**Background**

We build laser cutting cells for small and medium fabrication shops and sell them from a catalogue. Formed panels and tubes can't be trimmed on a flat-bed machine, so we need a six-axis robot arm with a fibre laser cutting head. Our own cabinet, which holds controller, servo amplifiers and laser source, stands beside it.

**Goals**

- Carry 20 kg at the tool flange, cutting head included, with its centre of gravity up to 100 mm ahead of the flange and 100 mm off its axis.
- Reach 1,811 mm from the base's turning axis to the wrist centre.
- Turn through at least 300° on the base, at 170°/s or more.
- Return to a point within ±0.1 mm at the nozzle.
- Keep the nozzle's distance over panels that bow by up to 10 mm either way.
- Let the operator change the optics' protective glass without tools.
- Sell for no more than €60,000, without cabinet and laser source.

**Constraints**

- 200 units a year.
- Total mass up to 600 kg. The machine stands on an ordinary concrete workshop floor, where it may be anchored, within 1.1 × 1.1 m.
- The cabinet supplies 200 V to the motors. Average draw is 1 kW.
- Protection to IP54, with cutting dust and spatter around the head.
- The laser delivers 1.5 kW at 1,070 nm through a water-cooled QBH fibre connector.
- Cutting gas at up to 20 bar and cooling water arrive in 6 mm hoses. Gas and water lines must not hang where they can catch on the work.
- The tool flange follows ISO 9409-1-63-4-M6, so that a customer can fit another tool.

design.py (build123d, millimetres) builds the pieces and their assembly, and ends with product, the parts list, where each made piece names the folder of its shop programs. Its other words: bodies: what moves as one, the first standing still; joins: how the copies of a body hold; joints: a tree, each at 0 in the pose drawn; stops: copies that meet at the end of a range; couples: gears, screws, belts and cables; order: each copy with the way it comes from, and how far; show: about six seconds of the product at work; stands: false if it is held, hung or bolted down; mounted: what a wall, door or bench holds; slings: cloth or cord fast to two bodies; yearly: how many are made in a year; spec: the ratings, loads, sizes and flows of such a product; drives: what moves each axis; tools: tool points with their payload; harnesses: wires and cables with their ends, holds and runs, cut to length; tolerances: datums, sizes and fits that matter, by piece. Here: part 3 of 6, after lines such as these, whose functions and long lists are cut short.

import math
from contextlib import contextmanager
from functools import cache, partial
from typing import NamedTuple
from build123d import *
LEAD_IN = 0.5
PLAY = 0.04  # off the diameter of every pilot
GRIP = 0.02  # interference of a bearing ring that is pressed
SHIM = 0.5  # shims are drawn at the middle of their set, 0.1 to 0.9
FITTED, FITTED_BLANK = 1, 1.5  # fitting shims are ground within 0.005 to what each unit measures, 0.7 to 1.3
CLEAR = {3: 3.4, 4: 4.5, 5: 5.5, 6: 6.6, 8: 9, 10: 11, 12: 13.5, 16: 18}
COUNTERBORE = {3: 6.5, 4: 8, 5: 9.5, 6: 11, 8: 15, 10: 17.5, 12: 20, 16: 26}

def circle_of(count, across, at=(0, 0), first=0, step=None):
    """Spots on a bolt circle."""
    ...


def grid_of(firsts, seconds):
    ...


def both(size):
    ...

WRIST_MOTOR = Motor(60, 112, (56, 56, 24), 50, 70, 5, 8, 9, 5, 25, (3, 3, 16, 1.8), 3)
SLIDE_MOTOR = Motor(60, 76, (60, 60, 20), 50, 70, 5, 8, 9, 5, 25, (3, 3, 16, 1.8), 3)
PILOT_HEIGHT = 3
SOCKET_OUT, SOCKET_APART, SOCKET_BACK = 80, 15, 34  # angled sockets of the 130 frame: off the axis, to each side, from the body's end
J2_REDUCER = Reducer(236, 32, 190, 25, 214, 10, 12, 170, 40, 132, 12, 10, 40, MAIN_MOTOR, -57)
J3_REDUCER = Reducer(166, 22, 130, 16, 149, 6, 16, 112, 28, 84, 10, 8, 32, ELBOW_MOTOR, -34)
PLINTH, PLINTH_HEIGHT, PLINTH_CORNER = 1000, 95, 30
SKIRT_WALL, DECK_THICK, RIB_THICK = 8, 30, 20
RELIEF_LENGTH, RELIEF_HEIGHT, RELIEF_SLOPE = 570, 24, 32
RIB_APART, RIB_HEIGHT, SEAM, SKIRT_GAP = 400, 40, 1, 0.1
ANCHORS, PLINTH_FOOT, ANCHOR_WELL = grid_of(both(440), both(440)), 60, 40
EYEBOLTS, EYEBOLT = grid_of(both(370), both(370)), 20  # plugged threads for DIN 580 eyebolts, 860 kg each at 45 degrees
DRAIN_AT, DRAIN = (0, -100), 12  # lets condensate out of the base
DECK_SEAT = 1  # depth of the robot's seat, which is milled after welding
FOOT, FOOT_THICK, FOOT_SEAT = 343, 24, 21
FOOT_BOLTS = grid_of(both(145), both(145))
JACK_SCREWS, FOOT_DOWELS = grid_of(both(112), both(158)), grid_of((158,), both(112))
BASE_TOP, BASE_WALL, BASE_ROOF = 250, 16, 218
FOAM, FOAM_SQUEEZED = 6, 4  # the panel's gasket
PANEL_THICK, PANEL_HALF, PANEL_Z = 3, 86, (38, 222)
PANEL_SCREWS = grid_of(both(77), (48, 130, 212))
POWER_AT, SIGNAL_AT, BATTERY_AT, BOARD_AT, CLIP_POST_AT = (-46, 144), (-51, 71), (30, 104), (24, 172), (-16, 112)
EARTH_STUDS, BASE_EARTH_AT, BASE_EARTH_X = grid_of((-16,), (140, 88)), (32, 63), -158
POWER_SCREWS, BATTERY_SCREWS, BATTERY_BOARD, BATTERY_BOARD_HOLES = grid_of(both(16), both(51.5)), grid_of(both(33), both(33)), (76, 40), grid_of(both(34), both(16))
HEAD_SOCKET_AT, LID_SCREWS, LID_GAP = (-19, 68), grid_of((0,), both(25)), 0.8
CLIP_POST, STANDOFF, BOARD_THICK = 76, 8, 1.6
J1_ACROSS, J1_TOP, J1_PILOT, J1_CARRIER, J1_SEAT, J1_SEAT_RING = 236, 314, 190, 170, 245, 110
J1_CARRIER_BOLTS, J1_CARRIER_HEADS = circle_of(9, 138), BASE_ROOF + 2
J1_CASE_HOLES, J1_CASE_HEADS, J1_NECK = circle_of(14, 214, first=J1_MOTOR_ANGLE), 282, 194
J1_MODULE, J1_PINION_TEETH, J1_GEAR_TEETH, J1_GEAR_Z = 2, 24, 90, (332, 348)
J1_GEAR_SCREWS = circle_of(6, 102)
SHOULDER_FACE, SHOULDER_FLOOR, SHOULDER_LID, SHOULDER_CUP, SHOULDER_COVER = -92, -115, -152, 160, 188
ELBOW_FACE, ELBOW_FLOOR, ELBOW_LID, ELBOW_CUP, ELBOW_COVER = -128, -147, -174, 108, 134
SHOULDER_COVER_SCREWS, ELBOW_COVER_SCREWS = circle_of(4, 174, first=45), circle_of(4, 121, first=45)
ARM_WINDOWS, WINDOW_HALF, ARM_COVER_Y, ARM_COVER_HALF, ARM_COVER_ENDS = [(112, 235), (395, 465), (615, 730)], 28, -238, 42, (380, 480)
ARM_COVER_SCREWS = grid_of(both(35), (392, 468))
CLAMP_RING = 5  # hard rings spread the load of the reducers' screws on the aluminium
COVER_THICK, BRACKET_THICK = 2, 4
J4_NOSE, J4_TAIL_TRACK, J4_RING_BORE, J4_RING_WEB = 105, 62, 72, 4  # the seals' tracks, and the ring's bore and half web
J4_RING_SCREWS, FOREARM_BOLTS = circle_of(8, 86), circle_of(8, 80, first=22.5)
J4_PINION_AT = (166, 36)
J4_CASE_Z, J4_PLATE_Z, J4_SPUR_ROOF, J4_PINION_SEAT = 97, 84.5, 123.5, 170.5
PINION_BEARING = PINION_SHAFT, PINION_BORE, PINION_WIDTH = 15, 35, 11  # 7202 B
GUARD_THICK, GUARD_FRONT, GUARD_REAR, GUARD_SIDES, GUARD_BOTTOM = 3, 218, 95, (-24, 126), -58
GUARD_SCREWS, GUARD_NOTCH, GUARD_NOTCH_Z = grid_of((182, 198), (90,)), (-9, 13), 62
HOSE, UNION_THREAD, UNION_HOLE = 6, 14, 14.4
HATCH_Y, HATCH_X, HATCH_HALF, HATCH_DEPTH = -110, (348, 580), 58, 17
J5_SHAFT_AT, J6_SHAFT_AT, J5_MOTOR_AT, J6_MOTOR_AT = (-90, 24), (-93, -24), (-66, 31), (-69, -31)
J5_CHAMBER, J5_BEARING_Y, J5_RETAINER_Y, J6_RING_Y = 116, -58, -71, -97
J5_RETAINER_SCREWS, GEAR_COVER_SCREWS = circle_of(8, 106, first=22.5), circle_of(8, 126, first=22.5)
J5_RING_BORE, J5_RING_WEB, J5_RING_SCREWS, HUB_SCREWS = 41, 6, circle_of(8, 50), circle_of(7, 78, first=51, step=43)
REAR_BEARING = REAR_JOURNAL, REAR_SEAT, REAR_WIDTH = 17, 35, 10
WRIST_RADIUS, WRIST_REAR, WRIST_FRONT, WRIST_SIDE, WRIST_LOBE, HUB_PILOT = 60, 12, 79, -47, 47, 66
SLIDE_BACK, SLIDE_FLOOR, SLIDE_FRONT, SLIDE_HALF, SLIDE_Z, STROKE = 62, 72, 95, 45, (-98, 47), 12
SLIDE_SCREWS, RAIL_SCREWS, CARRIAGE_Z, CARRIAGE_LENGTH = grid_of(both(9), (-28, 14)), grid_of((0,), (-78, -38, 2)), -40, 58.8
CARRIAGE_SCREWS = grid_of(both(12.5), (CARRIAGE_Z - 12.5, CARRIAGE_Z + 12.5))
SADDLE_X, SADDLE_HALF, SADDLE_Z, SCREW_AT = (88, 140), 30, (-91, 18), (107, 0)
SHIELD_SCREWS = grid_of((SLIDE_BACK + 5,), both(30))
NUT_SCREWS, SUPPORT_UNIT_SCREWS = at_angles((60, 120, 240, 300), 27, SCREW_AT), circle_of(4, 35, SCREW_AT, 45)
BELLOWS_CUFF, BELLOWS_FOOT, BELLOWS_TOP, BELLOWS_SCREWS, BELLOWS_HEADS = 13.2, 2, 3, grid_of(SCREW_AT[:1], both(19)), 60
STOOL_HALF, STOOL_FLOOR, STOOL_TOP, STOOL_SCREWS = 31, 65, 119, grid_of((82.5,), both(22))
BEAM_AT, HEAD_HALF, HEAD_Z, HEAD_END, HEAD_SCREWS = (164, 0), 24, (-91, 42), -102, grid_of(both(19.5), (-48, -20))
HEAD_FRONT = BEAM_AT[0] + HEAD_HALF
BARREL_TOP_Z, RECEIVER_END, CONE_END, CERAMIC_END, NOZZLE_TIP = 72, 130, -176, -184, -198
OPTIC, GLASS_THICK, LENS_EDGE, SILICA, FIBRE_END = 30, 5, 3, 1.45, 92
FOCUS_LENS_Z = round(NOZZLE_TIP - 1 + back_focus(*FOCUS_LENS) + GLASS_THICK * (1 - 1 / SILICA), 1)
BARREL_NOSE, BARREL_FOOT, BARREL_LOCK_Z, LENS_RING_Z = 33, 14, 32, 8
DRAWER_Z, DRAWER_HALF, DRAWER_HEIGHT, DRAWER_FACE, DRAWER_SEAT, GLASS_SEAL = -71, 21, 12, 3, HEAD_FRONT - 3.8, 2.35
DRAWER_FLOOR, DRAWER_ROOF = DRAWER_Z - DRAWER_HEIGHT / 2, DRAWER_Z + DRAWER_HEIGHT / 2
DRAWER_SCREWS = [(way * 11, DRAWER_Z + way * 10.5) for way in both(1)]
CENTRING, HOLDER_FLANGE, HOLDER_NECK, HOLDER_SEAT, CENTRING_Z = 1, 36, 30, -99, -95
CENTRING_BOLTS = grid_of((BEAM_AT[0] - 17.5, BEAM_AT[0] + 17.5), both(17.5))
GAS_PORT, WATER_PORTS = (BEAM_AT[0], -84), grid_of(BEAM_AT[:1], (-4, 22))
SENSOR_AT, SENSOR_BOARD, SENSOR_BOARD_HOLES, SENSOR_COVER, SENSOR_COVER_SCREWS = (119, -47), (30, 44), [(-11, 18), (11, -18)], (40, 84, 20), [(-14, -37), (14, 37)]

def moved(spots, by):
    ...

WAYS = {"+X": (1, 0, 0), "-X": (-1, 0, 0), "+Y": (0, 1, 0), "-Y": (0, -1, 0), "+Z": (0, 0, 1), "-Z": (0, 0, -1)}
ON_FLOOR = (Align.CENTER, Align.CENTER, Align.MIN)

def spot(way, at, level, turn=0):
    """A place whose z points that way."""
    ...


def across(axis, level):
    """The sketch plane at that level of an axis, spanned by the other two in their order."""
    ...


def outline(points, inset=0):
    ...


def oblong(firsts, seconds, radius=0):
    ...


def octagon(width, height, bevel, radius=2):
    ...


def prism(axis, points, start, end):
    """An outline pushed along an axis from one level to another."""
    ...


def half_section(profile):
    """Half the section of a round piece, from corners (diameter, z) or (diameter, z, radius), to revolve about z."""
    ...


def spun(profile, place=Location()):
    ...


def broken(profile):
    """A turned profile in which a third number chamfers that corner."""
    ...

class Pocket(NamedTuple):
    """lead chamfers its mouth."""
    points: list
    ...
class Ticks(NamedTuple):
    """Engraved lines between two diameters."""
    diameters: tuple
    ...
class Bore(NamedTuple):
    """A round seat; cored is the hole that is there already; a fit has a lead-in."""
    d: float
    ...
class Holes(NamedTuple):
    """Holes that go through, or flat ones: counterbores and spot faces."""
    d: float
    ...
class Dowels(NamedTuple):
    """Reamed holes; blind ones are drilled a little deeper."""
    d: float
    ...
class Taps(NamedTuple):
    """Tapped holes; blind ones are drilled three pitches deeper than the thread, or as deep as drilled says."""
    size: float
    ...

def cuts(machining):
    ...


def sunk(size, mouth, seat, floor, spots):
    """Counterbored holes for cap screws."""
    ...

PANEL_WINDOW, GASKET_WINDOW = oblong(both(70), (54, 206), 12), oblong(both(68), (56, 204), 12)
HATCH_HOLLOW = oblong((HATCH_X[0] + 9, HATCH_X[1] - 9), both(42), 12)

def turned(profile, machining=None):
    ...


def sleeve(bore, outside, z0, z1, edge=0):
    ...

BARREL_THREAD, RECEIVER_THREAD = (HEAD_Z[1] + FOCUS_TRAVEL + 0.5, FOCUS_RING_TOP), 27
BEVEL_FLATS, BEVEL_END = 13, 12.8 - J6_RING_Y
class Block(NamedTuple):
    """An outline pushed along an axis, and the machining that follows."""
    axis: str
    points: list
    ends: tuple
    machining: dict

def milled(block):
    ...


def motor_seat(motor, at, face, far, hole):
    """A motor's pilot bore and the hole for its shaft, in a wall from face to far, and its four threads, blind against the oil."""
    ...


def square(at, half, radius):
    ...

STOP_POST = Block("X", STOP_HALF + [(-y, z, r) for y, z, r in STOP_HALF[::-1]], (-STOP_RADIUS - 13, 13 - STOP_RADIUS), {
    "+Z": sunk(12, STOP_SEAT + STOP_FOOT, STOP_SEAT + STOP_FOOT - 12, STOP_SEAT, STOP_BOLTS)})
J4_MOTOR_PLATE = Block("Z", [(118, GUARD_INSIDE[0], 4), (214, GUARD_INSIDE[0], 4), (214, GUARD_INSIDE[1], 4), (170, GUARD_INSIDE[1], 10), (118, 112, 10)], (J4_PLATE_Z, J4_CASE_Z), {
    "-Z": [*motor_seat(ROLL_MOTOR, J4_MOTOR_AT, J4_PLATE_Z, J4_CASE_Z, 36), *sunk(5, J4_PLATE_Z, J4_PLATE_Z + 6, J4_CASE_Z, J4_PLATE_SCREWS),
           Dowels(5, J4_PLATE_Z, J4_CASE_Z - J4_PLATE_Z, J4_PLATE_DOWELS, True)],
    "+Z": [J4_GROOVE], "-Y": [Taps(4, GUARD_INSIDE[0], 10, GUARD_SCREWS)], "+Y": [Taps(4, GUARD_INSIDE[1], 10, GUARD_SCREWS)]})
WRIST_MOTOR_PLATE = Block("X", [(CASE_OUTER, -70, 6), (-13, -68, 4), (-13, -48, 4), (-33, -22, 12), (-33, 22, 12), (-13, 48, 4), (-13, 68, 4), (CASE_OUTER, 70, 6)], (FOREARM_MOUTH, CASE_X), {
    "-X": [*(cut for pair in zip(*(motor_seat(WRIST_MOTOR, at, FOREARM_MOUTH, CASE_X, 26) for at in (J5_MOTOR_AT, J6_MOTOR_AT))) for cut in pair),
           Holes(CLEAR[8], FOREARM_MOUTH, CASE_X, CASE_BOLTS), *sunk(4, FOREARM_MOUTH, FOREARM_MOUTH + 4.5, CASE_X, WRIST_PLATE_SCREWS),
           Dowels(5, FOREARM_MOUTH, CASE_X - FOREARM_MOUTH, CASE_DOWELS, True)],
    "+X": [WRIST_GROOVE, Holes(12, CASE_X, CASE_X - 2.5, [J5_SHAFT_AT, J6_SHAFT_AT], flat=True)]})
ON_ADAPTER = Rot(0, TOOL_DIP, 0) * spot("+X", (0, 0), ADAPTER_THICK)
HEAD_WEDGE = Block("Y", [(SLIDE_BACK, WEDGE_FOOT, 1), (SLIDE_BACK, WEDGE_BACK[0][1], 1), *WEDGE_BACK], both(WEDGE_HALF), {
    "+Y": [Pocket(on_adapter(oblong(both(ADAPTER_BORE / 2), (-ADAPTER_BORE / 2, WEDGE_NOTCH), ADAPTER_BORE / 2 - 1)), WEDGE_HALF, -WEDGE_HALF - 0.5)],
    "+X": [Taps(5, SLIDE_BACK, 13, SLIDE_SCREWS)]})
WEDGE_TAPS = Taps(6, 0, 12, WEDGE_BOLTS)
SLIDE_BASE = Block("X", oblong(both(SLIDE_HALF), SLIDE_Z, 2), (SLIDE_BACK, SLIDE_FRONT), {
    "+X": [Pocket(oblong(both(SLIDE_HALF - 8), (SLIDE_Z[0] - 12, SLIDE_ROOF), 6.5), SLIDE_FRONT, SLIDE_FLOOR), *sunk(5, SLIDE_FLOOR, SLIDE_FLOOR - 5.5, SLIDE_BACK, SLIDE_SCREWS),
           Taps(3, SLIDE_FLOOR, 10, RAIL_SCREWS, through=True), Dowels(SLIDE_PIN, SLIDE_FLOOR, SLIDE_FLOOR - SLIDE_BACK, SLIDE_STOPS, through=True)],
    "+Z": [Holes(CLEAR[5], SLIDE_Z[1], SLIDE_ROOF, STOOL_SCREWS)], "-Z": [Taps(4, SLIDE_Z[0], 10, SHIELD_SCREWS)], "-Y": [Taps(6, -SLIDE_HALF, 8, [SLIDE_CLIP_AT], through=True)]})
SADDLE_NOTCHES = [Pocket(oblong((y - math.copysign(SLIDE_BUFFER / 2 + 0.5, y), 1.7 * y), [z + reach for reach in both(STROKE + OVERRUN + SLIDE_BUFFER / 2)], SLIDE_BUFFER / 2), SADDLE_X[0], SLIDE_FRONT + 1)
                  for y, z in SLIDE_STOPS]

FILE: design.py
SADDLE = Block("X", oblong(both(SADDLE_HALF), SADDLE_Z, 2), SADDLE_X, {
    "+X": [Holes(COUNTERBORE[3], SADDLE_X[1], SADDLE_X[0] + 8.5, CARRIAGE_SCREWS, flat=True), Taps(4, SADDLE_X[1], 9, HEAD_SCREWS)],
    "-X": [Holes(CLEAR[3], SADDLE_X[0], SADDLE_X[0] + 8.5, CARRIAGE_SCREWS), *SADDLE_NOTCHES],
    "+Z": [Bore(18, SADDLE_Z[1], SADDLE_Z[1] - 24, SCREW_AT, fit=True), Holes(12, SADDLE_Z[1] - 24, -46, [SCREW_AT], flat=True), Taps(4, SADDLE_Z[1], 9, NUT_SCREWS)],
    "-Y": [Taps(3, -SADDLE_HALF, 7, moved(SENSOR_BOARD_HOLES + SENSOR_COVER_SCREWS, SENSOR_AT))]})
STOOL_WINDOW = oblong(both(23.5), (STOOL_FLOOR, STOOL_TOP - 14), 5.5)
MOTOR_STOOL = Block("Z", square(SCREW_AT, STOOL_HALF, 2), (SLIDE_Z[1], STOOL_TOP), {
    "+Z": [*motor_seat(SLIDE_MOTOR, SCREW_AT, STOOL_TOP, STOOL_TOP - 20, 45)[:2], Bore(28, STOOL_TOP - 20, SLIDE_Z[1] - 1, SCREW_AT),
           Holes(6, STOOL_TOP - 20, BELLOWS_HEADS, BELLOWS_SCREWS, flat=True), Taps(5, STOOL_TOP, 10, circle_of(4, SLIDE_MOTOR.circle, SCREW_AT, 45))],
    "-Z": [Holes(4.5, SLIDE_Z[1], STOOL_FLOOR - 8, SUPPORT_UNIT_SCREWS, flat=True), Holes(CLEAR[3], SLIDE_Z[1], BELLOWS_HEADS, BELLOWS_SCREWS),
           Taps(3, STOOL_FLOOR - 8, 8, SUPPORT_UNIT_SCREWS, through=True), Taps(5, SLIDE_Z[1], 10, STOOL_SCREWS)],
    "+X": [Pocket(STOOL_WINDOW, SCREW_AT[0] + STOOL_HALF, SCREW_AT[0] - 0.5)], "-X": [Pocket(STOOL_WINDOW, SCREW_AT[0] - STOOL_HALF, SCREW_AT[0] + 0.5)]})
WATER_WAY = (BEAM_AT[0], -20)
DRAWER_SLOT = oblong(both(DRAWER_HALF), (DRAWER_FLOOR, DRAWER_ROOF), 5.5)
LENS_TAP = Taps(32, LENS_RING_Z, 9, [BEAM_AT], fine=1, drilled=10.5)
HEAD_BODY = Block("X", oblong(both(HEAD_HALF), HEAD_Z, 1), (BEAM_AT[0] - HEAD_HALF, HEAD_FRONT), {
    "+X": [Holes(COUNTERBORE[4], HEAD_FRONT, BEAM_AT[0] + 9, HEAD_SCREWS, flat=True), Pocket(oblong(both(HEAD_HALF + 12), (DRAWER_Z - 17, DRAWER_Z + 17), 11), HEAD_FRONT, DRAWER_SEAT),
           Pocket(DRAWER_SLOT, DRAWER_SEAT, BEAM_AT[0] - 19, lead=1), Taps(3, DRAWER_SEAT, 7.5, DRAWER_SCREWS), Taps(4, HEAD_FRONT, 8, [(0, BARREL_LOCK_Z)], through=True)],
    "-X": [Holes(CLEAR[4], BEAM_AT[0] - HEAD_HALF, BEAM_AT[0] + 9, HEAD_SCREWS)],
    "+Z": [Bore(OPTIC + 0.1, HEAD_Z[1], FOCUS_LENS_Z, BEAM_AT), Holes(24, FOCUS_LENS_Z, DRAWER_ROOF - 1, [BEAM_AT], flat=True),
           Bore(LENS_TAP.core, HEAD_Z[1], LENS_RING_Z - LENS_TAP.bottom, BEAM_AT), Bore(BARREL_NOSE, HEAD_Z[1], LENS_RING_Z, BEAM_AT, fit=True), LENS_TAP,
           Taps(5, HEAD_Z[1], 8, [WATER_WAY], drilled=48), Ticks((47, 56), [45], HEAD_Z[1], BEAM_AT)],
    "-Z": [Holes(22, HEAD_Z[0], DRAWER_FLOOR + 1, [BEAM_AT], flat=True), Bore(29.4, HEAD_Z[0], HEAD_Z[0] + 1.5, BEAM_AT), Taps(3, HEAD_Z[0], 7.5, CENTRING_BOLTS)],
    "-Y": [Taps(8, -HEAD_HALF, 8, [GAS_PORT], fine=1, drilled=15), Taps(5, -HEAD_HALF, 4.6, WATER_PORTS, drilled=5.8)]})
CENTRING_SCREWS = {way: ((BEAM_AT[way[1] == "X"], CENTRING_Z), BEAM_AT[way[1] == "Y"] + sum(WAYS[way]) * HEAD_HALF) for way in ("+X", "-X", "+Y", "-Y")}
CENTRING_TAPS = {way: [Taps(4, face, 5.5, [at], through=True)] for way, (at, face) in CENTRING_SCREWS.items()}
CENTRING_BLOCK = Block("Z", square(BEAM_AT, HEAD_HALF, 1), (HEAD_END, HEAD_Z[0]), {
    "+Z": [Bore(HOLDER_FLANGE + 2 * CENTRING, HEAD_Z[0], HOLDER_SEAT, BEAM_AT), Bore(HOLDER_NECK + 2 * CENTRING + 0.2, HOLDER_SEAT, HEAD_END - 0.5, BEAM_AT)],
    "-Z": sunk(3, HEAD_END, HEAD_END + 3.5, HEAD_Z[0], CENTRING_BOLTS)})
DRAWER_FRONT = oblong(both(HEAD_HALF), (DRAWER_Z - 16.8, DRAWER_Z + 16.8), 1)
DRAWER_PULL, PULL_REACH = [(y, DRAWER_Z + z, 2) for y, z in ((6, -10), (10, -6), (-6, 10), (-10, 6))], 12  # it stands slantwise between the thumb screws

DRAWER_TONGUE, DRAWER_END = oblong(both(DRAWER_HALF - 0.1), (DRAWER_FLOOR + 0.1, DRAWER_ROOF - 0.04), 5.5), BEAM_AT[0] - 18
GLASS_SEAT = DRAWER_FLOOR + GLASS_SEAL + GLASS_THICK  # the gas presses the glass up against it
DRAWER_HOLES = {"+X": [Holes(CLEAR[3], HEAD_FRONT, HEAD_FRONT - DRAWER_FACE, DRAWER_SCREWS)],
                "-Z": [Bore(OPTIC + 0.1, DRAWER_FLOOR, GLASS_SEAT, BEAM_AT), Bore(24, GLASS_SEAT, DRAWER_ROOF + 0.5, BEAM_AT)]}
HOOD_SLOT, HOOD_WALL = (10, SENSOR_COVER[2] - 4), 10  # each end takes a split grommet
SENSOR_HOOD = Block("Z", oblong(both(SENSOR_COVER[0] / 2), both(SENSOR_COVER[1] / 2), 4), (0, SENSOR_COVER[2]), {
    "-Z": [Pocket(oblong(both(17.5), both(SENSOR_COVER[1] / 2 - HOOD_WALL), 4.5), 0, SENSOR_COVER[2] - 2), Pocket(oblong(both(HOOD_SLOT[0] / 2), both(48), 3.5), 0, HOOD_SLOT[1]),
           Holes(CLEAR[3], 0, SENSOR_COVER[2], SENSOR_COVER_SCREWS)]})


def make_stop_post():
    return milled(STOP_POST)


def make_j4_motor_plate():
    return milled(J4_MOTOR_PLATE)


def make_wrist_motor_plate():
    return milled(WRIST_MOTOR_PLATE)


def make_head_wedge():
    with BuildPart() as wedge:
        add(milled(HEAD_WEDGE))
        add([ON_ADAPTER * hole for hole in WEDGE_TAPS.solids("-Z")], mode=Mode.SUBTRACT)
    return wedge.part


def make_slide_base():
    return milled(SLIDE_BASE)


def make_saddle():
    return milled(SADDLE)


def make_motor_stool():
    return milled(MOTOR_STOOL)


def make_head_body():
    return milled(HEAD_BODY)


def make_centring_block():
    return milled(CENTRING_BLOCK._replace(machining=CENTRING_BLOCK.machining | CENTRING_TAPS))


def make_glass_drawer():
    with BuildPart() as drawer:
        extrude(across("X", HEAD_FRONT) * outline(DRAWER_FRONT), DRAWER_FACE, dir=WAYS["-X"])
        extrude(across("X", HEAD_FRONT) * outline(DRAWER_PULL), PULL_REACH, dir=WAYS["+X"])
        extrude(across("X", HEAD_FRONT) * outline(DRAWER_TONGUE), HEAD_FRONT - DRAWER_END, dir=WAYS["-X"])
        add(cuts(DRAWER_HOLES), mode=Mode.SUBTRACT)
    return drawer.part


def make_sensor_hood():
    return milled(SENSOR_HOOD)


# ================================================================ Plate and sheet
class Blank(NamedTuple):
    """A flat piece: its outline, round holes as (diameter, spots), and windows."""
    thick: float
    points: list
    holes: list = []
    windows: list = []


def disc(d):
    return oblong(both(d / 2), both(d / 2), d / 2)


def flat(blank):
    with BuildPart() as piece:
        with BuildSketch():
            add(outline(blank.points))
            for d, spots in blank.holes:
                with Locations(*spots):
                    Circle(d / 2, mode=Mode.SUBTRACT)
            for window in blank.windows:
                add(outline(window), mode=Mode.SUBTRACT)
        extrude(amount=blank.thick)
    return piece.part


PLINTH_INSIDE = PLINTH / 2 - SKIRT_WALL
DECK = Blank(DECK_THICK, square((0, 0), PLINTH_INSIDE, PLINTH_CORNER - SKIRT_WALL), [(ANCHOR_WELL, ANCHORS)])
DECK_TAPS = {"+Z": [Taps(16, DECK_THICK, DECK_THICK, FOOT_BOLTS, through=True), Taps(EYEBOLT, DECK_THICK, DECK_THICK, EYEBOLTS, through=True),
                    Taps(DRAIN, DECK_THICK, DECK_THICK, [DRAIN_AT], through=True, fine=1.5)]}
DECK_MACHINING = {"+Z": [Pocket(square((0, 0), FOOT / 2 + 3, 22), DECK_THICK, DECK_THICK - DECK_SEAT),
                         Dowels(12, DECK_THICK, DECK_THICK, [(y, -x) for x, y in FOOT_DOWELS], through=True)]}
RIB_LENGTHS = 2 * (PLINTH_INSIDE - SEAM), RIB_APART - RIB_THICK - SEAM
PANEL = Blank(PANEL_THICK, oblong(both(PANEL_HALF), PANEL_Z, 6), [
    (CLEAR[5], PANEL_SCREWS + EARTH_STUDS), (CLEAR[6], [CLIP_POST_AT]), (20.4, [SIGNAL_AT]), (12.4, [HEAD_SOCKET_AT]),
    (CLEAR[4], moved(POWER_SCREWS, POWER_AT) + moved(BATTERY_SCREWS, BATTERY_AT)),
    (CLEAR[3], moved(BATTERY_BOARD_HOLES, BOARD_AT))], [[(y + POWER_AT[0], z + POWER_AT[1], 3) for y, z in oblong(both(17.5), both(42))], square(BATTERY_AT, 30.5, 14)])
SHOULDER_LID_BLANK = Blank(COVER_THICK, disc(SHOULDER_COVER), [(CLEAR[5], SHOULDER_COVER_SCREWS)])
ELBOW_LID_BLANK = Blank(COVER_THICK, disc(ELBOW_COVER), [(CLEAR[5], ELBOW_COVER_SCREWS)])
ARM_COVER = Blank(COVER_THICK, oblong(both(ARM_COVER_HALF), ARM_COVER_ENDS, 10), [(CLEAR[5], ARM_COVER_SCREWS)])
HATCH_GASKET = Blank(2, oblong((HATCH_X[0] + 4.3, HATCH_X[1] - 4.3), both(46.7), 16), [], [HATCH_HOLLOW])
PANEL_GASKET = Blank(FOAM, PANEL.points, [(10, PANEL_SCREWS)], [GASKET_WINDOW])
LID_GASKET = Blank(1, octagon(66, 66, 11, 4), [(CLEAR[4], LID_SCREWS)], [oblong(both(24), both(20), 6)])
BEVEL_SHIM = Blank(SHIM, disc(89), [(HUB_PILOT + 0.4, [(0, 0)]), (CLEAR[5], HUB_SCREWS)])  # sets the bevel pair's backlash
# A fitting shim under each hypoid ring sets its depth of mesh, for 0.01 mm of backlash. The bevel shaft has two: the J6 ring's,
# and one between its shoulder and the rear bearing, which is ground PRELOAD thinner than the gap that is measured there
J4_RING_SHIM = Blank(FITTED, disc(99), [(J4_RING_BORE + 0.4, [(0, 0)]), (CLEAR[6], J4_RING_SCREWS)])
J5_RING_SHIM = Blank(FITTED, disc(68), [(J5_RING_BORE + 0.4, [(0, 0)]), (CLEAR[5], J5_RING_SCREWS)])
BEVEL_SHAFT_SHIM = Blank(FITTED, disc(23), [(REAR_JOURNAL + 0.2, [(0, 0)])])
SHOULDER_CLAMP_RING, ELBOW_CLAMP_RING = (
    Blank(CLAMP_RING, disc(r.arm_circle + 2 * r.arm_screw + 1), [(r.arm_circle - 3 * r.arm_screw, [(0, 0)]), (CLEAR[r.arm_screw], circle_of(r.arm_count, r.arm_circle))])
    for r in (J2_REDUCER, J3_REDUCER))
DRAWER_GASKET = Blank(1, DRAWER_FRONT, [(CLEAR[3], DRAWER_SCREWS)], [DRAWER_SLOT])
SLIDE_SHIELD = Blank(COVER_THICK, oblong((SLIDE_BACK, SADDLE_X[0] - 1), both(SLIDE_HALF - 2), 2), [(CLEAR[4], SHIELD_SCREWS)])  # keeps spatter off the rail
J5_RETAINER = Blank(3, disc(J5_CHAMBER - 0.6), [(80, [(0, 0)]), (CLEAR[4], J5_RETAINER_SCREWS)])


def make_plinth_deck():
    with BuildPart() as deck:
        add(flat(DECK))
        add(cuts(DECK_TAPS) + cuts(DECK_MACHINING), mode=Mode.SUBTRACT)
    return deck.part


def make_plinth_foot():
    return turned(sleeve(CLEAR[16], PLINTH_FOOT, 0, PLINTH_HEIGHT - DECK_THICK))


def relief(middle):
    """The corners of a relief in the skirt's lower edge."""
    half = RELIEF_LENGTH / 2
    return [(middle - half, 0, 8), (middle - half + RELIEF_SLOPE, RELIEF_HEIGHT, 12), (middle + half - RELIEF_SLOPE, RELIEF_HEIGHT, 12), (middle + half, 0, 8)]


def make_plinth_skirt():
    """Half of the skirt: one side, and half of each neighbour."""
    with BuildPart() as skirt:
        with BuildSketch():
            RectangleRounded(PLINTH, PLINTH, PLINTH_CORNER)
            RectangleRounded(2 * PLINTH_INSIDE, 2 * PLINTH_INSIDE, PLINTH_CORNER - SKIRT_WALL, mode=Mode.SUBTRACT)
        extrude(amount=PLINTH_HEIGHT)
        split(bisect_by=Plane.XZ.offset(SKIRT_GAP / 2))
        notch = [(-PLINTH / 3, -5), (-PLINTH / 3, 0), *relief(0), (PLINTH / 3, 0), (PLINTH / 3, -5)]
        add([prism(axis, notch, -PLINTH, PLINTH) for axis in "XY"], mode=Mode.SUBTRACT)
    return skirt.part


def rib(length):
    with BuildPart() as bar:
        Box(length, RIB_THICK, RIB_HEIGHT)
    return bar.part


def make_long_rib():
    return rib(RIB_LENGTHS[0])


def make_cross_rib():
    return rib(RIB_LENGTHS[1])


def make_connector_panel():
    return flat(PANEL)


def make_shoulder_cover():
    return flat(SHOULDER_LID_BLANK)


def make_elbow_cover():
    return flat(ELBOW_LID_BLANK)


def make_cable_cover():
    return flat(ARM_COVER)


def make_cover_gasket():
    return flat(HATCH_GASKET)


def make_panel_gasket():
    return flat(PANEL_GASKET)


def make_lid_gasket():
    return flat(LID_GASKET)


def make_j4_ring_shim():
    return flat(J4_RING_SHIM)


def make_j5_ring_shim():
    return flat(J5_RING_SHIM)


def make_bevel_shaft_shim():
    return flat(BEVEL_SHAFT_SHIM)


def make_bevel_shim():
    return flat(BEVEL_SHIM)


def make_shoulder_clamp_ring():
    return flat(SHOULDER_CLAMP_RING)


def make_elbow_clamp_ring():
    return flat(ELBOW_CLAMP_RING)


def make_drawer_gasket():
    return flat(DRAWER_GASKET)


def make_slide_shield():
    return flat(SLIDE_SHIELD)


def make_j5_retainer():
    return flat(J5_RETAINER)


class Angle(NamedTuple):
    """A cable bracket: its foot lies on z = 0 toward -y, and the outer face of its leg on y = 0."""
    width: float
    foot: float
    leg: float
    foot_holes: list
    leg_holes: list
    clip_screw: int = 6
    thick: float = BRACKET_THICK
    unions: list = []


RISER_BRACKET = Angle(54, 32, 56, grid_of(both(18), (-24,)), [(13, 44)])
LOOP_BRACKET = Angle(52, 84, 29, grid_of(both(16), (-73,)), [(-2, 20)], clip_screw=5)
FIBRE_BRACKET = Angle(52, 34, 62, grid_of(both(16), (-25,)), [(18, 52)], clip_screw=5)
ROLL_BRACKET = Angle(70, 56, 44, grid_of(both(20), (-46,)), grid_of(both(26.5), (32,)))
SUPPLY_BRACKET = Angle(32, 84, 98, grid_of((0,), (-20, -74)), [], unions=grid_of((0,), (32, 58, 84)))  # takes gas and water


def angle_bracket(angle):
    t = angle.thick
    with BuildPart() as bracket:
        extrude(Plane.YZ * outline([(-angle.foot, 0), (0, 0, 2 * t), (0, angle.leg), (-t, angle.leg), (-t, t, t), (-angle.foot, t)]), angle.width / 2, both=True)
        fillet(bracket.edges().filter_by(Axis.Z).group_by(Axis.Y)[0] + bracket.edges().filter_by(Axis.Y).group_by(Axis.Z)[-1], 6)
        add(cuts({"+Z": [Holes(CLEAR[6], t, 0, angle.foot_holes)], "+Y": [Holes(CLEAR[angle.clip_screw], 0, -t, angle.leg_holes), Holes(UNION_HOLE, 0, -t, angle.unions)]}), mode=Mode.SUBTRACT)
    return bracket.part


def make_riser_bracket():
    return angle_bracket(RISER_BRACKET)


def make_loop_bracket():
    return angle_bracket(LOOP_BRACKET)


def make_fibre_bracket():
    return angle_bracket(FIBRE_BRACKET)


def make_roll_bracket():
    return angle_bracket(ROLL_BRACKET)


def make_supply_bracket():
    return angle_bracket(SUPPLY_BRACKET)


GUARD_TOP = [(GUARD_FRONT - 8, J4_PLATE_Z - 1), (GUARD_FRONT - 12, J4_CASE_Z - 0.5), (172, J4_CASE_Z - 0.5), (GUARD_REAR, 58)]  # the upper edge of its sides


def make_motor_guard():
    (right, left), t = GUARD_SIDES, GUARD_THICK
    with BuildPart() as guard:
        plan = [(GUARD_REAR, right), (GUARD_FRONT, right, 2 * t), (GUARD_FRONT, left, 2 * t), (GUARD_REAR, left),
                (GUARD_REAR, left - t), (GUARD_FRONT - t, left - t, t), (GUARD_FRONT - t, right + t, t), (GUARD_REAR, right + t)]
        extrude(Plane.XY.offset(GUARD_BOTTOM) * outline(plan), J4_CASE_Z - GUARD_BOTTOM)
        add(prism("Y", [(GUARD_FRONT, J4_PLATE_Z - 1), *GUARD_TOP, (GUARD_REAR, 120), (GUARD_FRONT, 120)], right, left), mode=Mode.SUBTRACT)
        add(prism("X", oblong(GUARD_NOTCH, (GUARD_NOTCH_Z, J4_CASE_Z), t), GUARD_FRONT - t, GUARD_FRONT), mode=Mode.SUBTRACT)
        add(Holes(CLEAR[4], left, right, GUARD_SCREWS).solids("+Y"), mode=Mode.SUBTRACT)
    return guard.part


def make_battery_board():
    return flat(Blank(BOARD_THICK, oblong(*(both(side / 2) for side in BATTERY_BOARD)), [(3.2, BATTERY_BOARD_HOLES)]))


def make_sensor_board():
    return flat(Blank(BOARD_THICK, oblong(*(both(side / 2) for side in SENSOR_BOARD)), [(3.2, SENSOR_BOARD_HOLES)]))


# ================================================================ Bought units
GAP = 0.1  # between the parts of a unit that turn in each other


def face_groove(pilot, cord, way):
    """The groove for an O-ring in a flange on z = 0, round its pilot."""
    return spun(sleeve(pilot + 1.6, pilot + 1.6 + 2.8 * cord, 0, way * 0.78 * cord))


def cord_of(pilot):
    return 2 if pilot > 100 else 1.5


def motor_sockets(motor):
    """The mouths of a motor's power and encoder sockets; z is the way that the plug comes out."""
    if motor.frame > 100:
        return [Pos(-SOCKET_OUT, y, SOCKET_BACK - motor.length) for y in both(SOCKET_APART)]
    if motor is WRIST_MOTOR:
        return [spot("-Z", (x, 0), -motor.length - motor.cap[2] - 2) for x in both(11)]
    return [spot("-X", (0, z - motor.length), -motor.frame / 2 - 3) for z in (36, 12)]


def notched(frame):
    """The slide motor's square section, with a way down each corner for the screw."""
    half, foot = frame / 2, 0.325 * frame
    return [(p.X, p.Y, r) for turn in range(0, 360, 90) for x, y, r in ((half, foot, 1), (foot, foot, 5), (foot, half, 1)) for p in [Vector(x, y).rotate(Axis.Z, turn)]]


def motor_case(motor):
    bore, rear, half = 0.46 * motor.frame + 1, -motor.length, motor.frame / 2
    with BuildPart() as case:
        extrude(outline(square((0, 0), half, 0.1 * motor.frame)), -motor.flange)
        extrude(outline(notched(motor.frame) if motor is SLIDE_MOTOR else octagon(motor.frame, motor.frame, 0.3 * motor.frame)), rear)
        revolve(half_section(broken([(0, 0), (motor.pilot - PLAY, 0), (motor.pilot - PLAY, PILOT_HEIGHT, LEAD_IN), (0, PILOT_HEIGHT)])), Axis.Z)
        with Locations((0, 0, 0.38 * rear)), PolarLocations(half, 4), GridLocations(1, 0.09 * motor.frame, 1, 3):  # flutes along the stator
            Box(2, 0.035 * motor.frame, 0.44 * motor.length, mode=Mode.SUBTRACT)
        with PolarLocations(motor.circle / 2, 4, 45):
            Hole(CLEAR[motor.screw] / 2, motor.flange)
        journal = motor.shaft + 6 + GAP
        rooms = [(journal, PILOT_HEIGHT), (journal, 0.16 * rear), (bore, 0.16 * rear), (bore, 0.62 * rear), (journal, 0.62 * rear), (journal, 0.76 * rear),
                 (1.4 * bore, 0.76 * rear), (1.4 * bore, 0.82 * rear), (journal, 0.82 * rear), (journal, rear)]  # for the magnets and the brake disc
        add([spun([(0, PILOT_HEIGHT), *rooms, (0, rear)]), face_groove(motor.pilot, cord_of(motor.pilot), -1)], mode=Mode.SUBTRACT)
        for mouth in motor_sockets(motor):
            if motor.frame > 100:
                add([spun(sleeve(0, 20, -26, 0), mouth), mouth * prism("Z", oblong((0, SOCKET_OUT - half + 2), both(9)), -28, -8)])
            elif motor is not WRIST_MOTOR:
                add(spun(sleeve(0, 16, -4, 0), mouth))
    return case.part


def key_slot(key, shaft, middle):
    width, _, length, depth = key
    return prism("X", oblong(both(width / 2), (middle - length / 2, middle + length / 2), width / 2), shaft / 2 - depth, shaft)


def key_middle(motor):
    return (motor.shoulder + motor.reach) / 2


def motor_rotor(motor):
    """Shaft, magnets, brake disc and encoder disc."""
    drum, rear, journal = 0.46 * motor.frame, -motor.length, motor.shaft + 6
    with BuildPart() as rotor:
        revolve(half_section(broken([
            (0, motor.reach), (motor.shaft, motor.reach, 0.4), (motor.shaft, motor.shoulder), (journal, motor.shoulder), (journal, 0.17 * rear), (drum, 0.17 * rear), (drum, 0.61 * rear),
            (journal, 0.61 * rear), (journal, 0.76 * rear - GAP), (1.4 * drum, 0.76 * rear - GAP), (1.4 * drum, 0.82 * rear + GAP), (journal, 0.82 * rear + GAP),
            (journal, rear - 6), (40, rear - 6), (40, rear - 8), (0, rear - 8)])), Axis.Z)
        add([key_slot(motor.key, motor.shaft, key_middle(motor)), spun(sleeve(0, motor.end_screw, motor.reach - 3 * motor.end_screw, motor.reach))], mode=Mode.SUBTRACT)
    return rotor.part


def encoder_cap(motor):
    width, height, length = motor.cap
    crown, roof = 14 if motor.frame > 100 else 5, 6 - motor.length - length
    with BuildPart() as cap:
        extrude(Plane.XY.offset(-motor.length) * outline(notched(width) if motor is SLIDE_MOTOR else octagon(width, height, 0.26 * width, crown + 3)), -length)
        fillet(cap.edges().group_by(Axis.Z)[0], 0.8 if motor is SLIDE_MOTOR else crown)
        add(spun([(0, roof), (width - 8, roof, crown - 4), (width - 8, -motor.length), (0, -motor.length)]), mode=Mode.SUBTRACT)
        if motor.frame > 100:  # sunk label field
            add(prism("Z", oblong(both(0.22 * width), both(0.3 * height), 5), -motor.length - length, -motor.length - length + 1), mode=Mode.SUBTRACT)
        if motor is WRIST_MOTOR:
            add([spun(sleeve(0, 16, -3, 0), mouth) for mouth in motor_sockets(motor)])
    return cap.part


def main_bearing(d, z0, z1, gap=0):
    return [(d + gap, z0 - gap / 2), (d + 10 + gap, z0 - gap / 2), (d + 10 + gap, z1 + gap / 2), (d + gap, z1 + gap / 2)]


def case_bolts(reducer):
    return circle_of(reducer.case_count, reducer.case_circle, first=180 / reducer.case_count)


def bolt_seat(reducer):
    return reducer.flange - reducer.case_screw - 1


def reducer_case(reducer):
    bore = reducer.carrier - PLAY
    with BuildPart() as case:
        revolve(half_section(broken([(bore + GAP, reducer.flange), (reducer.across, reducer.flange, 1), (reducer.across, 0, 0.5), (reducer.pilot - PLAY, 0),
                                     (reducer.pilot - PLAY, -reducer.spigot, 1), (bore + GAP, -reducer.spigot), *main_bearing(bore, 5 - reducer.spigot, reducer.flange - 8, GAP)])), Axis.Z)
        add([face_groove(reducer.pilot, 2, 1), *cuts({"+Z": sunk(reducer.case_screw, reducer.flange, bolt_seat(reducer), 0, case_bolts(reducer))})], mode=Mode.SUBTRACT)
    return case.part


def arm_taps(reducer):
    return Taps(reducer.arm_screw, reducer.face, reducer.arm_screw + 8, circle_of(reducer.arm_count, reducer.arm_circle), through=True)


def reducer_carrier(reducer):
    d, bore = reducer.carrier - PLAY, reducer.gear + 0.6
    return turned([(bore, -reducer.spigot, 1), (d, -reducer.spigot), *main_bearing(d, 5 - reducer.spigot, reducer.flange - 8), (d, reducer.face, 1), (0, reducer.face),
                   (0, reducer.face - 6), (bore, reducer.face - 6)], {"+Z": [arm_taps(reducer)]})


def input_gear(reducer):
    motor = reducer.motor
    with BuildPart() as gear:
        revolve(half_section(broken([(motor.shaft, motor.shoulder, 0.5), (reducer.gear, motor.shoulder), (reducer.gear, motor.reach + 6, 1), (CLEAR[6], motor.reach + 6),
                                     (CLEAR[6], motor.reach + 1), (motor.shaft, motor.reach + 1)])), Axis.Z)
        add(prism("Z", oblong((0, motor.shaft / 2 + motor.key[1] - motor.key[3] + 0.3), both(motor.key[0] / 2)), 0, motor.reach), mode=Mode.SUBTRACT)
    return gear.part


J1_CARRIER_TAPS, J1_INPUT_TAPS = Taps(12, J1_SEAT, 22, J1_CARRIER_BOLTS, through=True), Taps(6, J1_GEAR_Z[0], 9, J1_GEAR_SCREWS, through=True)


def make_j1_reducer_case():
    bore = J1_CARRIER - PLAY
    with BuildPart() as case:
        revolve(half_section(broken([(bore + GAP, J1_TOP + 5), (J1_PILOT - PLAY, J1_TOP + 5, 1), (J1_PILOT - PLAY, J1_TOP), (J1_ACROSS, J1_TOP, 0.5), (J1_ACROSS, 298), (J1_ACROSS - 2, 297),
                                     (J1_ACROSS, 296), (J1_ACROSS, BASE_TOP + 10, 1.5), (J1_NECK, BASE_TOP + 10), (J1_NECK, BASE_TOP + 2), (bore + GAP, BASE_TOP + 2), *main_bearing(bore, 262, 308, GAP)])), Axis.Z)
        add([Pos(0, 0, J1_TOP) * face_groove(J1_PILOT, 2, -1), *cuts({"-Z": sunk(10, BASE_TOP + 10, J1_CASE_HEADS, J1_TOP, J1_CASE_HOLES)})], mode=Mode.SUBTRACT)
    return case.part


def make_j1_reducer_carrier():
    d = J1_CARRIER - PLAY
    with BuildPart() as carrier:
        revolve(half_section(broken([(96 + GAP, J1_SEAT), (d, J1_SEAT, 1), *main_bearing(d, 262, 308), (d, 321), (96 + GAP, 321), *main_bearing(96, 290, 300, GAP)[::-1]])), Axis.Z)
        add([Pos(0, 0, J1_SEAT) * face_groove(J1_SEAT_RING, 2, 1), *J1_CARRIER_TAPS.solids("-Z")], mode=Mode.SUBTRACT)
    return carrier.part


def make_j1_reducer_input():
    seat = J1_GEAR_Z[0]
    return turned([(64, 285), (96, 285), *main_bearing(96, 290, 300), (96, seat - 9), (114, seat - 9), (114, seat), (72 - PLAY, seat), (72 - PLAY, seat + 5, 0.5), (64, seat + 5)], {"+Z": [J1_INPUT_TAPS]})


HYPOID_KEY, HYPOID_HEAD = (4, 4, 14, 2.5), 15


def hypoid_pinion(tail, span, tip):
    """z = 0 is the rear bearing's rear face. Its thread is drawn as rings."""
    thread = [corner for k in range(4) for corner in ((HYPOID_HEAD - 4, tip - 19 + 4.5 * k), (HYPOID_HEAD, tip - 17.5 + 4.5 * k), (HYPOID_HEAD, tip - 16 + 4.5 * k))]
    with BuildPart() as shaft:
        seat = PINION_SHAFT + GRIP / 2
        revolve(half_section(broken([(0, 10 - tail), (5, 10 - tail), (5, -tail), (12, -tail, 0.4), (12, 1), (seat, 1, 0.5), (seat, span), (20, span), (20, span + 3),
                                     (14, span + 6), (14, tip - 21), *thread, (HYPOID_HEAD - 4, tip), (0, tip)])), Axis.Z)
        add(key_slot(HYPOID_KEY, 12, -9), mode=Mode.SUBTRACT)
    return shaft.part


def hypoid_ring(profile, face, mean, offset, machining):
    """A ring gear of 48 teeth, whose face looks along +z."""
    with BuildPart() as ring:
        revolve(half_section(broken(profile)), Axis.Z)
        with Locations((0, 0, face)), PolarLocations(mean, 48):
            Box(0.36 * mean + 6, 0.04 * mean, 4.4, rotation=(0, 0, math.degrees(math.acos(offset / mean)) - 12), mode=Mode.SUBTRACT)
        add(cuts(machining), mode=Mode.SUBTRACT)
    return ring.part


def make_j4_hypoid_ring():
    web = J4_RING_WEB
    return hypoid_ring([(J4_RING_BORE, -web), (99, -web), (99, -10), (140, -10, 1), (140, 8.2), (112, 8.2), (112, web), (J4_RING_BORE, web, 0.5)], 8.2, 63, J4_PINION_AT[1],
                       {"+Z": [Holes(CLEAR[6], web, -web, J4_RING_SCREWS)]})


def make_j4_lock_nut():
    with BuildPart() as ring:
        revolve(half_section([(65, 0), (85, 0), (85, 9), (79, 12), (65, 12)]), Axis.Z)
        with PolarLocations(85 / 2, 4):
            Box(6, 7, 30, mode=Mode.SUBTRACT)
    return ring.part


def make_j5_hypoid_ring():
    web = J5_RING_WEB
    return hypoid_ring([(J5_RING_BORE, 0, 0.5), (68, 0), (68, 2.8), (96, 2.8), (96, 10.2), (72, 10.2), (72, web), (J5_RING_BORE, web)], 10.2, 42, J5_SHAFT_AT[1],
                       {"+Z": [Holes(CLEAR[5], web, 0, J5_RING_SCREWS)]})


def make_j6_hypoid_ring():
    return hypoid_ring([(0, -13.3), (96, -13.3, 1), (96, -3.8), (72, -3.8), (72, -7), (28, -7), (28, -2), (23, -2), (23, 0), (0, 0)], -3.8, 42, J5_SHAFT_AT[1],
                       {"+Z": [Pocket(square((0, 0), BEVEL_FLATS / 2, 1), 0, -14)]})


def make_rail():
    with BuildPart() as rail:
        section = [(0, 7.5), (6, 7.5), (7, 6.3), (8, 7.5), (10, 7.5)]
        add(prism("Z", [(SLIDE_FLOOR + x, way * y) for way in both(1) for x, y in section[::-way]], RAIL_SCREWS[0][1] - 15, RAIL_SCREWS[-1][1] + 15))
        add(cuts({"+X": [Holes(6, SLIDE_FLOOR + 10, SLIDE_FLOOR + 5.5, RAIL_SCREWS), Holes(3.5, SLIDE_FLOOR + 6, SLIDE_FLOOR, RAIL_SCREWS)]}), mode=Mode.SUBTRACT)
    return rail.part


CARRIAGE_TAPS = Taps(3, SADDLE_X[0], 4, CARRIAGE_SCREWS, through=True)


def make_carriage():
    with BuildPart() as carriage:
        section = [(16, 16), (4, 16), (4, 7.55), (6, 7.55), (7, 6.35), (8, 7.55), (10.3, 7.55)]
        add(prism("Z", [(SLIDE_FLOOR + x, way * y) for way in both(1) for x, y in section[::-way]], CARRIAGE_Z - CARRIAGE_LENGTH / 2, CARRIAGE_Z + CARRIAGE_LENGTH / 2))
        add(CARRIAGE_TAPS.solids("+X"), mode=Mode.SUBTRACT)
    return carriage.part


SCREW_SHOULDER, SUPPORT_TOP = STOOL_FLOOR - 14, STOOL_FLOOR + 9


def make_ball_screw():
    return turned([(0, -28), (10, -28, 0.5), (10, SCREW_SHOULDER), (8, SCREW_SHOULDER), (8, SUPPORT_TOP + 7), (6, SUPPORT_TOP + 7), (6, 92, 0.4), (0, 92)])


NUT_TOP, CUFF_LENGTH, COLLAR_BORE = SADDLE_Z[1] + 5, 1.5, 11
BELLOWS_TAPS = Taps(3, BELLOWS_TOP, BELLOWS_TOP, moved(BELLOWS_SCREWS, (-SCREW_AT[0], 0)), through=True)


def make_screw_bellows():
    """It is sold with a steel flange crimped on each cuff: one lies under the ball nut's screws, the other is screwed to the motor stool."""
    length, folds = SLIDE_Z[1] - BELLOWS_TOP - NUT_TOP - BELLOWS_FOOT, 6
    skin = [(BELLOWS_CUFF, -CUFF_LENGTH), *((19 if k % 2 else BELLOWS_CUFF, k * length / (2 * folds)) for k in range(2 * folds + 1)), (BELLOWS_CUFF, length + CUFF_LENGTH)]
    return turned(skin + [(d - 1.2, z) for d, z in skin[::-1]])

def cuff_groove(face):
    """A flange's collar is rolled outward, and squeezes the cuff in this groove."""
    return spun(sleeve(BELLOWS_CUFF - 1.15, BELLOWS_CUFF - 0.1, face - CUFF_LENGTH, face + CUFF_LENGTH))


def make_bellows_foot():
    with BuildPart() as flange:
        add(flat(Blank(BELLOWS_FOOT, oblong(both(11), both(16), 4), [(COLLAR_BORE, [(0, 0)]), (CLEAR[4], moved(NUT_SCREWS, (-SCREW_AT[0], 0)))])))
        add(cuff_groove(BELLOWS_FOOT), mode=Mode.SUBTRACT)
    return flange.part


def make_bellows_top():
    """Its two arms leave the way to the ball nut's screws free."""
    with BuildPart() as flange:
        with BuildSketch():
            Circle(9.5)
            SlotCenterPoint((0, 0), BELLOWS_TAPS.spots[1], 6)
            Circle(COLLAR_BORE / 2, mode=Mode.SUBTRACT)
        extrude(amount=BELLOWS_TOP)
        add([cuff_groove(0), *BELLOWS_TAPS.solids("+Z")], mode=Mode.SUBTRACT)
    return flange.part


def make_ball_nut():
    with BuildPart() as nut:
        revolve(half_section(broken([(10, -23), (18 - PLAY, -23, 0.5), (18 - PLAY, 0), (35, 0), (35, 5), (10, 5)])), Axis.Z)
        Box(22, 40, 60, mode=Mode.INTERSECT)
        add(Holes(CLEAR[4], 5, 0, moved(NUT_SCREWS, (-SCREW_AT[0], 0))).solids("+Z"), mode=Mode.SUBTRACT)
    return nut.part


def make_screw_support():
    with BuildPart() as unit:
        revolve(half_section(broken([(12 + GAP, 9), (43, 9), (43, 0), (28 - PLAY, 0), (28 - PLAY, -14, 0.5), (12 + GAP, -14), *main_bearing(12, -10, 4, GAP)])), Axis.Z)
        Box(35, 35, 40, mode=Mode.INTERSECT)
        add(Holes(CLEAR[3], 9, 0, circle_of(4, 35, first=45)).solids("+Z"), mode=Mode.SUBTRACT)
    return unit.part


def make_screw_support_race():
    return turned([(8, -14), (12, -14), *main_bearing(12, -10, 4), (12, 9.5), (8, 9.5)])


def make_coupling():
    with BuildPart() as coupling:
        revolve(half_section(broken([(6, 83), (22, 83, 0.5), (22, 91), (18, 91), (18, 97), (22, 97), (22, 105, 0.5), (9, 105), (9, 93), (6, 93)])), Axis.Z)
        add(Holes(4, 12, 4, grid_of((7,), (87, 101))).solids("+X"), mode=Mode.SUBTRACT)  # its clamp screws
    return coupling.part


def lens(crown):
    """Plano-convex, flat side on z = 0, with a flat land round the crown."""
    with BuildPart() as glass:
        with BuildSketch(Plane.XZ):
            with BuildLine():
                Polyline((0, LENS_EDGE + crown), (0, 0), (OPTIC / 2, 0), (OPTIC / 2, LENS_EDGE), (13, LENS_EDGE))
                TangentArc((0, LENS_EDGE + crown), (13, LENS_EDGE), tangent=(1, 0))
            make_face()
        revolve(axis=Axis.Z)
    return glass.part


def make_ceramic_ring():
    return turned([(6, CONE_END + 6), (10, CONE_END + 6, 0.5), (10, CONE_END), (13.5, CONE_END), (12, CERAMIC_END), (8, CERAMIC_END), (8, CERAMIC_END + 6), (6, CERAMIC_END + 6)])


FIBRE_PLUG, PLUG_FLAT, PLUG_TURN = 34, 10, 35
PLUG_PORTS = Taps(5, -PLUG_FLAT, 4.2, grid_of((0,), (7.5, 21.5)), drilled=5.5)


def make_fibre_plug():
    """A QBH connector with its water jacket; the jacket's baffle, the pins of its bayonet and its interlock rings aren't drawn."""
    with BuildPart() as plug:
        revolve(half_section(broken([(0, -50), (16, -50, 0.6), (16, 0), (22, 0), (22, 28, 1), (16, 28), (14, FIBRE_PLUG), (0, FIBRE_PLUG)])), Axis.Z)
        split(bisect_by=across("Y", -PLUG_FLAT), keep=Keep.BOTTOM)
        add([spun(sleeve(6, 11, -42, 24)), *PLUG_PORTS.solids("-Y")], mode=Mode.SUBTRACT)
    return plug.part


def make_fibre_receiver():
    """The QBH socket, with the ring that locks its bayonet."""
    return turned([(16, BARREL_TOP_Z - 9), (RECEIVER_THREAD, BARREL_TOP_Z - 9, 0.6), (RECEIVER_THREAD, BARREL_TOP_Z), (32, BARREL_TOP_Z, 0.3), (32, RECEIVER_END - 21), (31, RECEIVER_END - 20.5),
                   (32, RECEIVER_END - 20), (32, RECEIVER_END, 2), (16, RECEIVER_END)])


GROMMET_HEIGHT = 11.5


def hood_grommet(cable):
    width, height = HOOD_SLOT
    with BuildPart() as grommet:
        Box(width + 0.4, HOOD_WALL, height + 0.3, align=ON_FLOOR)
        with GridLocations(1, HOOD_WALL + 1, 1, 2):
            Box(width + 3, 1, height + 1.5, align=ON_FLOOR)
        add(Holes(cable, HOOD_WALL, -HOOD_WALL, [(0, GROMMET_HEIGHT)]).solids("+Y"), mode=Mode.SUBTRACT)
    return grommet.part


def make_power_socket():
    """A bulkhead housing of size 16B with its inserts and the pivots of its single lever, which swings away from the other sockets."""
    with BuildPart() as socket:
        extrude(outline(oblong(both(21.5), both(56.5), 4)), 4)
        extrude(outline(oblong(both(21), both(46), 5)), 28)
        extrude(outline(oblong(both(17), both(41), 3)), -10)
        extrude(Plane.XY.offset(16) * outline(oblong(both(17.5), both(42), 3)), 12, mode=Mode.SUBTRACT)
        add([spun(sleeve(0, 6, 45, 50), spot(way, (0, 18), 0)) for way in ("+Y", "-Y")])
        add(Holes(CLEAR[4], 4, 0, POWER_SCREWS).solids("+Z"), mode=Mode.SUBTRACT)
    return socket.part


def make_signal_socket():
    return turned([(0, -14), (20, -14, 0.6), (20, 0), (28, 0), (28, 4), (23, 4), (23, 22, 0.6), (19, 22), (19, 10), (0, 10)])


UNION_FLATS, UNION_REACH = 17, 18


def make_head_socket():
    return hexagon_part(14, 3, sleeve(0, 12, -10, 14, 0.6))


def make_union():
    steps = [(0, -UNION_REACH), (5, -UNION_REACH), (5, -16.8), (3, -16.8), (3, -15), (8, -15, 0.6), (8, 0), (6, 0), (6, 10), (3, 10), (3, 11.8), (5, 11.8), (5, 13), (0, 13), (0, 0), (-1.5, 0), (-1.5, -5), (0, -5)]
    return hexagon_part(UNION_FLATS, 4, [(HOSE + more, *rest) for more, *rest in steps])


CELLS, CELL, CELL_LENGTH = grid_of(both(13.8), both(13.8)), 26.2, 50


def make_battery_box():
    with BuildPart() as box:
        extrude(outline(square((0, 0), 38, 5)), 3)
        extrude(outline(square((0, 0), 30, 14)), -CELL_LENGTH)
        add(cuts({"+Z": [Holes(CELL + 0.4, 3, 3 - CELL_LENGTH, CELLS), Holes(CLEAR[4], 3, 0, BATTERY_SCREWS)]}), mode=Mode.SUBTRACT)
        add(LID_TAPS.solids("+Z"), mode=Mode.SUBTRACT)
    return box.part


LID_TAPS = Taps(4, 3, 10, LID_SCREWS, through=True)


def make_battery_lid():
    with BuildPart() as lid:
        extrude(outline(LID_GASKET.points), 4)
        chamfer(lid.edges().group_by(Axis.Z)[-1], 1)
        extrude(outline(LID_GASKET.windows[0], 0.5), -LID_GAP)  # the contact plate, which limits the gasket's squeeze
        add(Holes(CLEAR[4], 4, 0, LID_SCREWS).solids("+Z"), mode=Mode.SUBTRACT)
    return lid.part


def make_cell():
    return turned([(0, 0), (CELL, 0, 0.5), (CELL, CELL_LENGTH - 1.5, 0.5), (7, CELL_LENGTH - 1.5), (7, CELL_LENGTH), (0, CELL_LENGTH)])


# ================================================================ Standard parts
CAP_HEAD = {3: (5.5, 2.5), 4: (7, 3), 5: (8.5, 4), 6: (10, 5), 8: (13, 6), 10: (16, 8), 12: (18, 10), 16: (24, 14)}  # across, key


def hexagon(flats, z0, z1):
    return prism("Z", circle_of(6, flats / math.cos(math.pi / 6)), z0, z1)


def socketed(profile, key, depth):
    top = max(corner[1] for corner in profile)
    with BuildPart() as screw:
        revolve(half_section(broken(profile)), Axis.Z)
        add(hexagon(key, top - depth, top), mode=Mode.SUBTRACT)
    return screw.part


def cap_screw(d, length):
    head, key = CAP_HEAD[d]
    return socketed([(0, -length), (d, -length, min(0.12 * d, 0.6)), (d, 0), (head, 0), (head, d, 0.09 * d), (0, d)], key, 0.55 * d)


def button_screw(d, length):
    return socketed([(0, -length), (d, -length, 0.12 * d), (d, 0), (1.9 * d, 0), (1.9 * d, 0.08 * d), (1.72 * d, 0.22 * d), (0.8 * d, 0.55 * d), (0, 0.55 * d)], 0.6 * d, 0.33 * d)


def hexagon_part(flats, height, profile):
    """A turned part with a hexagon on z = 0."""
    with BuildPart() as part:
        add(hexagon(flats, 0, height))
        if bore := min(corner[0] for corner in profile):
            Cylinder(bore / 2, height, align=ON_FLOOR, mode=Mode.SUBTRACT)
        revolve(half_section(broken(profile)), Axis.Z)
    return part.part


def nut(d, flats, height):
    return hexagon_part(flats, height, sleeve(d, d + 1, 0, height))


def make_standoff():
    with BuildPart() as standoff:
        add(hexagon_part(5.5, STANDOFF, sleeve(0, 3, -6, 0)))
        with Locations((0, 0, STANDOFF)):
            Hole(1.5, 6)
    return standoff.part


def make_plug():
    return socketed([(0, -8), (10, -8, 0.6), (10, 0), (14, 0), (14, 3, 0.4), (0, 3)], 5, 5)


def make_thumb_screw():
    """Its knurl isn't drawn."""
    return turned([(0, -10), (3, -10, 0.4), (3, 0), (12, 0, 0.3), (12, 2.5, 0.3), (0, 2.5)])


def make_sight_glass():
    return hexagon_part(20, 6, sleeve(0, 16, -7, 7, 0.6))


FITTING = 12.8, 13, 21, 2.5, 17  # body, height of the hose, reach, collar, depth of the hose
FITTING_MOUTH = spot("+X", (0, FITTING[1]), FITTING[2])


def hose_fitting(stud, length, bore):
    body, height, reach, collar, depth = FITTING
    with BuildPart() as elbow:
        add(hexagon_part(stud + 3, 4, [(0, -length), (stud, -length, 0.4), (stud, 0), (stud + 2, 0), (stud + 2, 4), (body, 4), (body, height + body / 2, 1), (0, height + body / 2)]))
        add(spun([(0, -reach), (body - 1.5, -reach), (body - 1.5, -collar), (HOSE + 2, -collar), (HOSE + 2, -1.1), (HOSE + 4, -1.1), (HOSE + 4, 0), (0, 0)], FITTING_MOUTH))
        add([spun(sleeve(0, bore, -length, height + HOSE / 2 - 0.5)),
             spun([(0, -reach), (HOSE - 1.6, -reach), (HOSE - 1.6, -depth), (HOSE + 0.2, -depth), (HOSE + 0.2, 0), (0, 0)], FITTING_MOUTH)], mode=Mode.SUBTRACT)
    return elbow.part


def thin_bearing_ring(bore, outside, width, outer):
    """One ring of a ball bearing; the row of balls is drawn as a ridge on the inner one."""
    inner, track, lip = (bore + share * (outside - bore) for share in (0.32, 0.76, 0.66))
    balls = [(0.5 * (bore + outside), 0.25 * width), (track, 0.4 * width), (track, 0.6 * width), (0.5 * (bore + outside), 0.75 * width)]
    if outer:
        return turned([(lip, 0), (outside, 0, 0.3), (outside, width, 0.3), (lip, width), (lip, 0.66 * width + GAP / 3), (track + GAP / 2, 0.6 * width), (track + GAP / 2, 0.4 * width), (lip, 0.34 * width - GAP / 3)])
    return turned([(bore, 0, 0.3), (inner, 0), (inner, 0.35 * width), *balls, (inner, 0.65 * width), (inner, width), (bore, width, 0.3)])


def crossed_roller_ring(bore, outside, width, outer):
    """The row of crossed rollers is drawn as a ridge on the inner ring; the outer ring has the track and the seam."""
    p, h, c = (bore + 14.2) / 2, 4.9 * 0.707, width / 2
    with BuildPart() as ring:
        with BuildSketch(Plane.XZ):
            with BuildLine():
                if outer:
                    Polyline((p + 0.25, 0), (outside / 2, 0), (outside / 2, width), (p + 0.25, width), (p + 0.25, c + h), (p + 0.25 + h, c), (p + 0.25, c - h), close=True)
                else:
                    Polyline((bore / 2, 0), (p - 0.25, 0), (p - 0.25, c - h), (p, c - h), (p + h, c), (p, c + h), (p - 0.25, c + h), (p - 0.25, width), (bore / 2, width), close=True)
            make_face()
        revolve(axis=Axis.Z)
        chamfer(ring.edges().filter_by(GeomType.CIRCLE).group_by(SortBy.RADIUS)[-1 if outer else 0], width * 0.05)
        with BuildSketch(Plane.XZ):
            with Locations((outside / 2, c)):
                Rectangle(0.8, width * 0.04)
        revolve(axis=Axis.Z, mode=Mode.SUBTRACT)
    return ring.part


def lip_seal(shaft, outside, width):
    """Its air side lies on z = 0. The lip is drawn as the shaft spreads it."""
    slim = min(1, (outside - shaft) / 12)
    case, lip, neck, web = outside - 3.5 * slim, shaft + 5 * slim, shaft + 1.5 * slim, 1.8 * slim
    return turned([(neck, 0), (outside, 0, 0.3), (outside, width, 0.6), (case, width), (case, web), (lip, web), (lip, 0.8 * width),
                   (neck, 0.8 * width), (shaft - PLAY, 0.62 * width), (shaft - PLAY, 0.56 * width), (neck, 2 * slim)])


def o_ring(bore, cord):
    with BuildPart() as ring:
        Torus((bore + cord) / 2, cord / 2)
    return ring.part


def plate_o_ring(axis, groove, cord):
    """Drawn as it lies in a motor plate's groove."""
    path = (across(axis, (groove.mouth + groove.floor) / 2) * outline(groove.points, -groove.land)).outer_wire()
    with BuildPart() as ring:
        with BuildSketch(Plane(path @ 0, z_dir=path % 0)):
            Circle(cord / 2)
        sweep(path=path)
    return ring.part


def parallel_key(width, height, length):
    with BuildPart() as key:
        with BuildSketch():
            SlotOverall(length, width)
        extrude(amount=height)
    return key.part
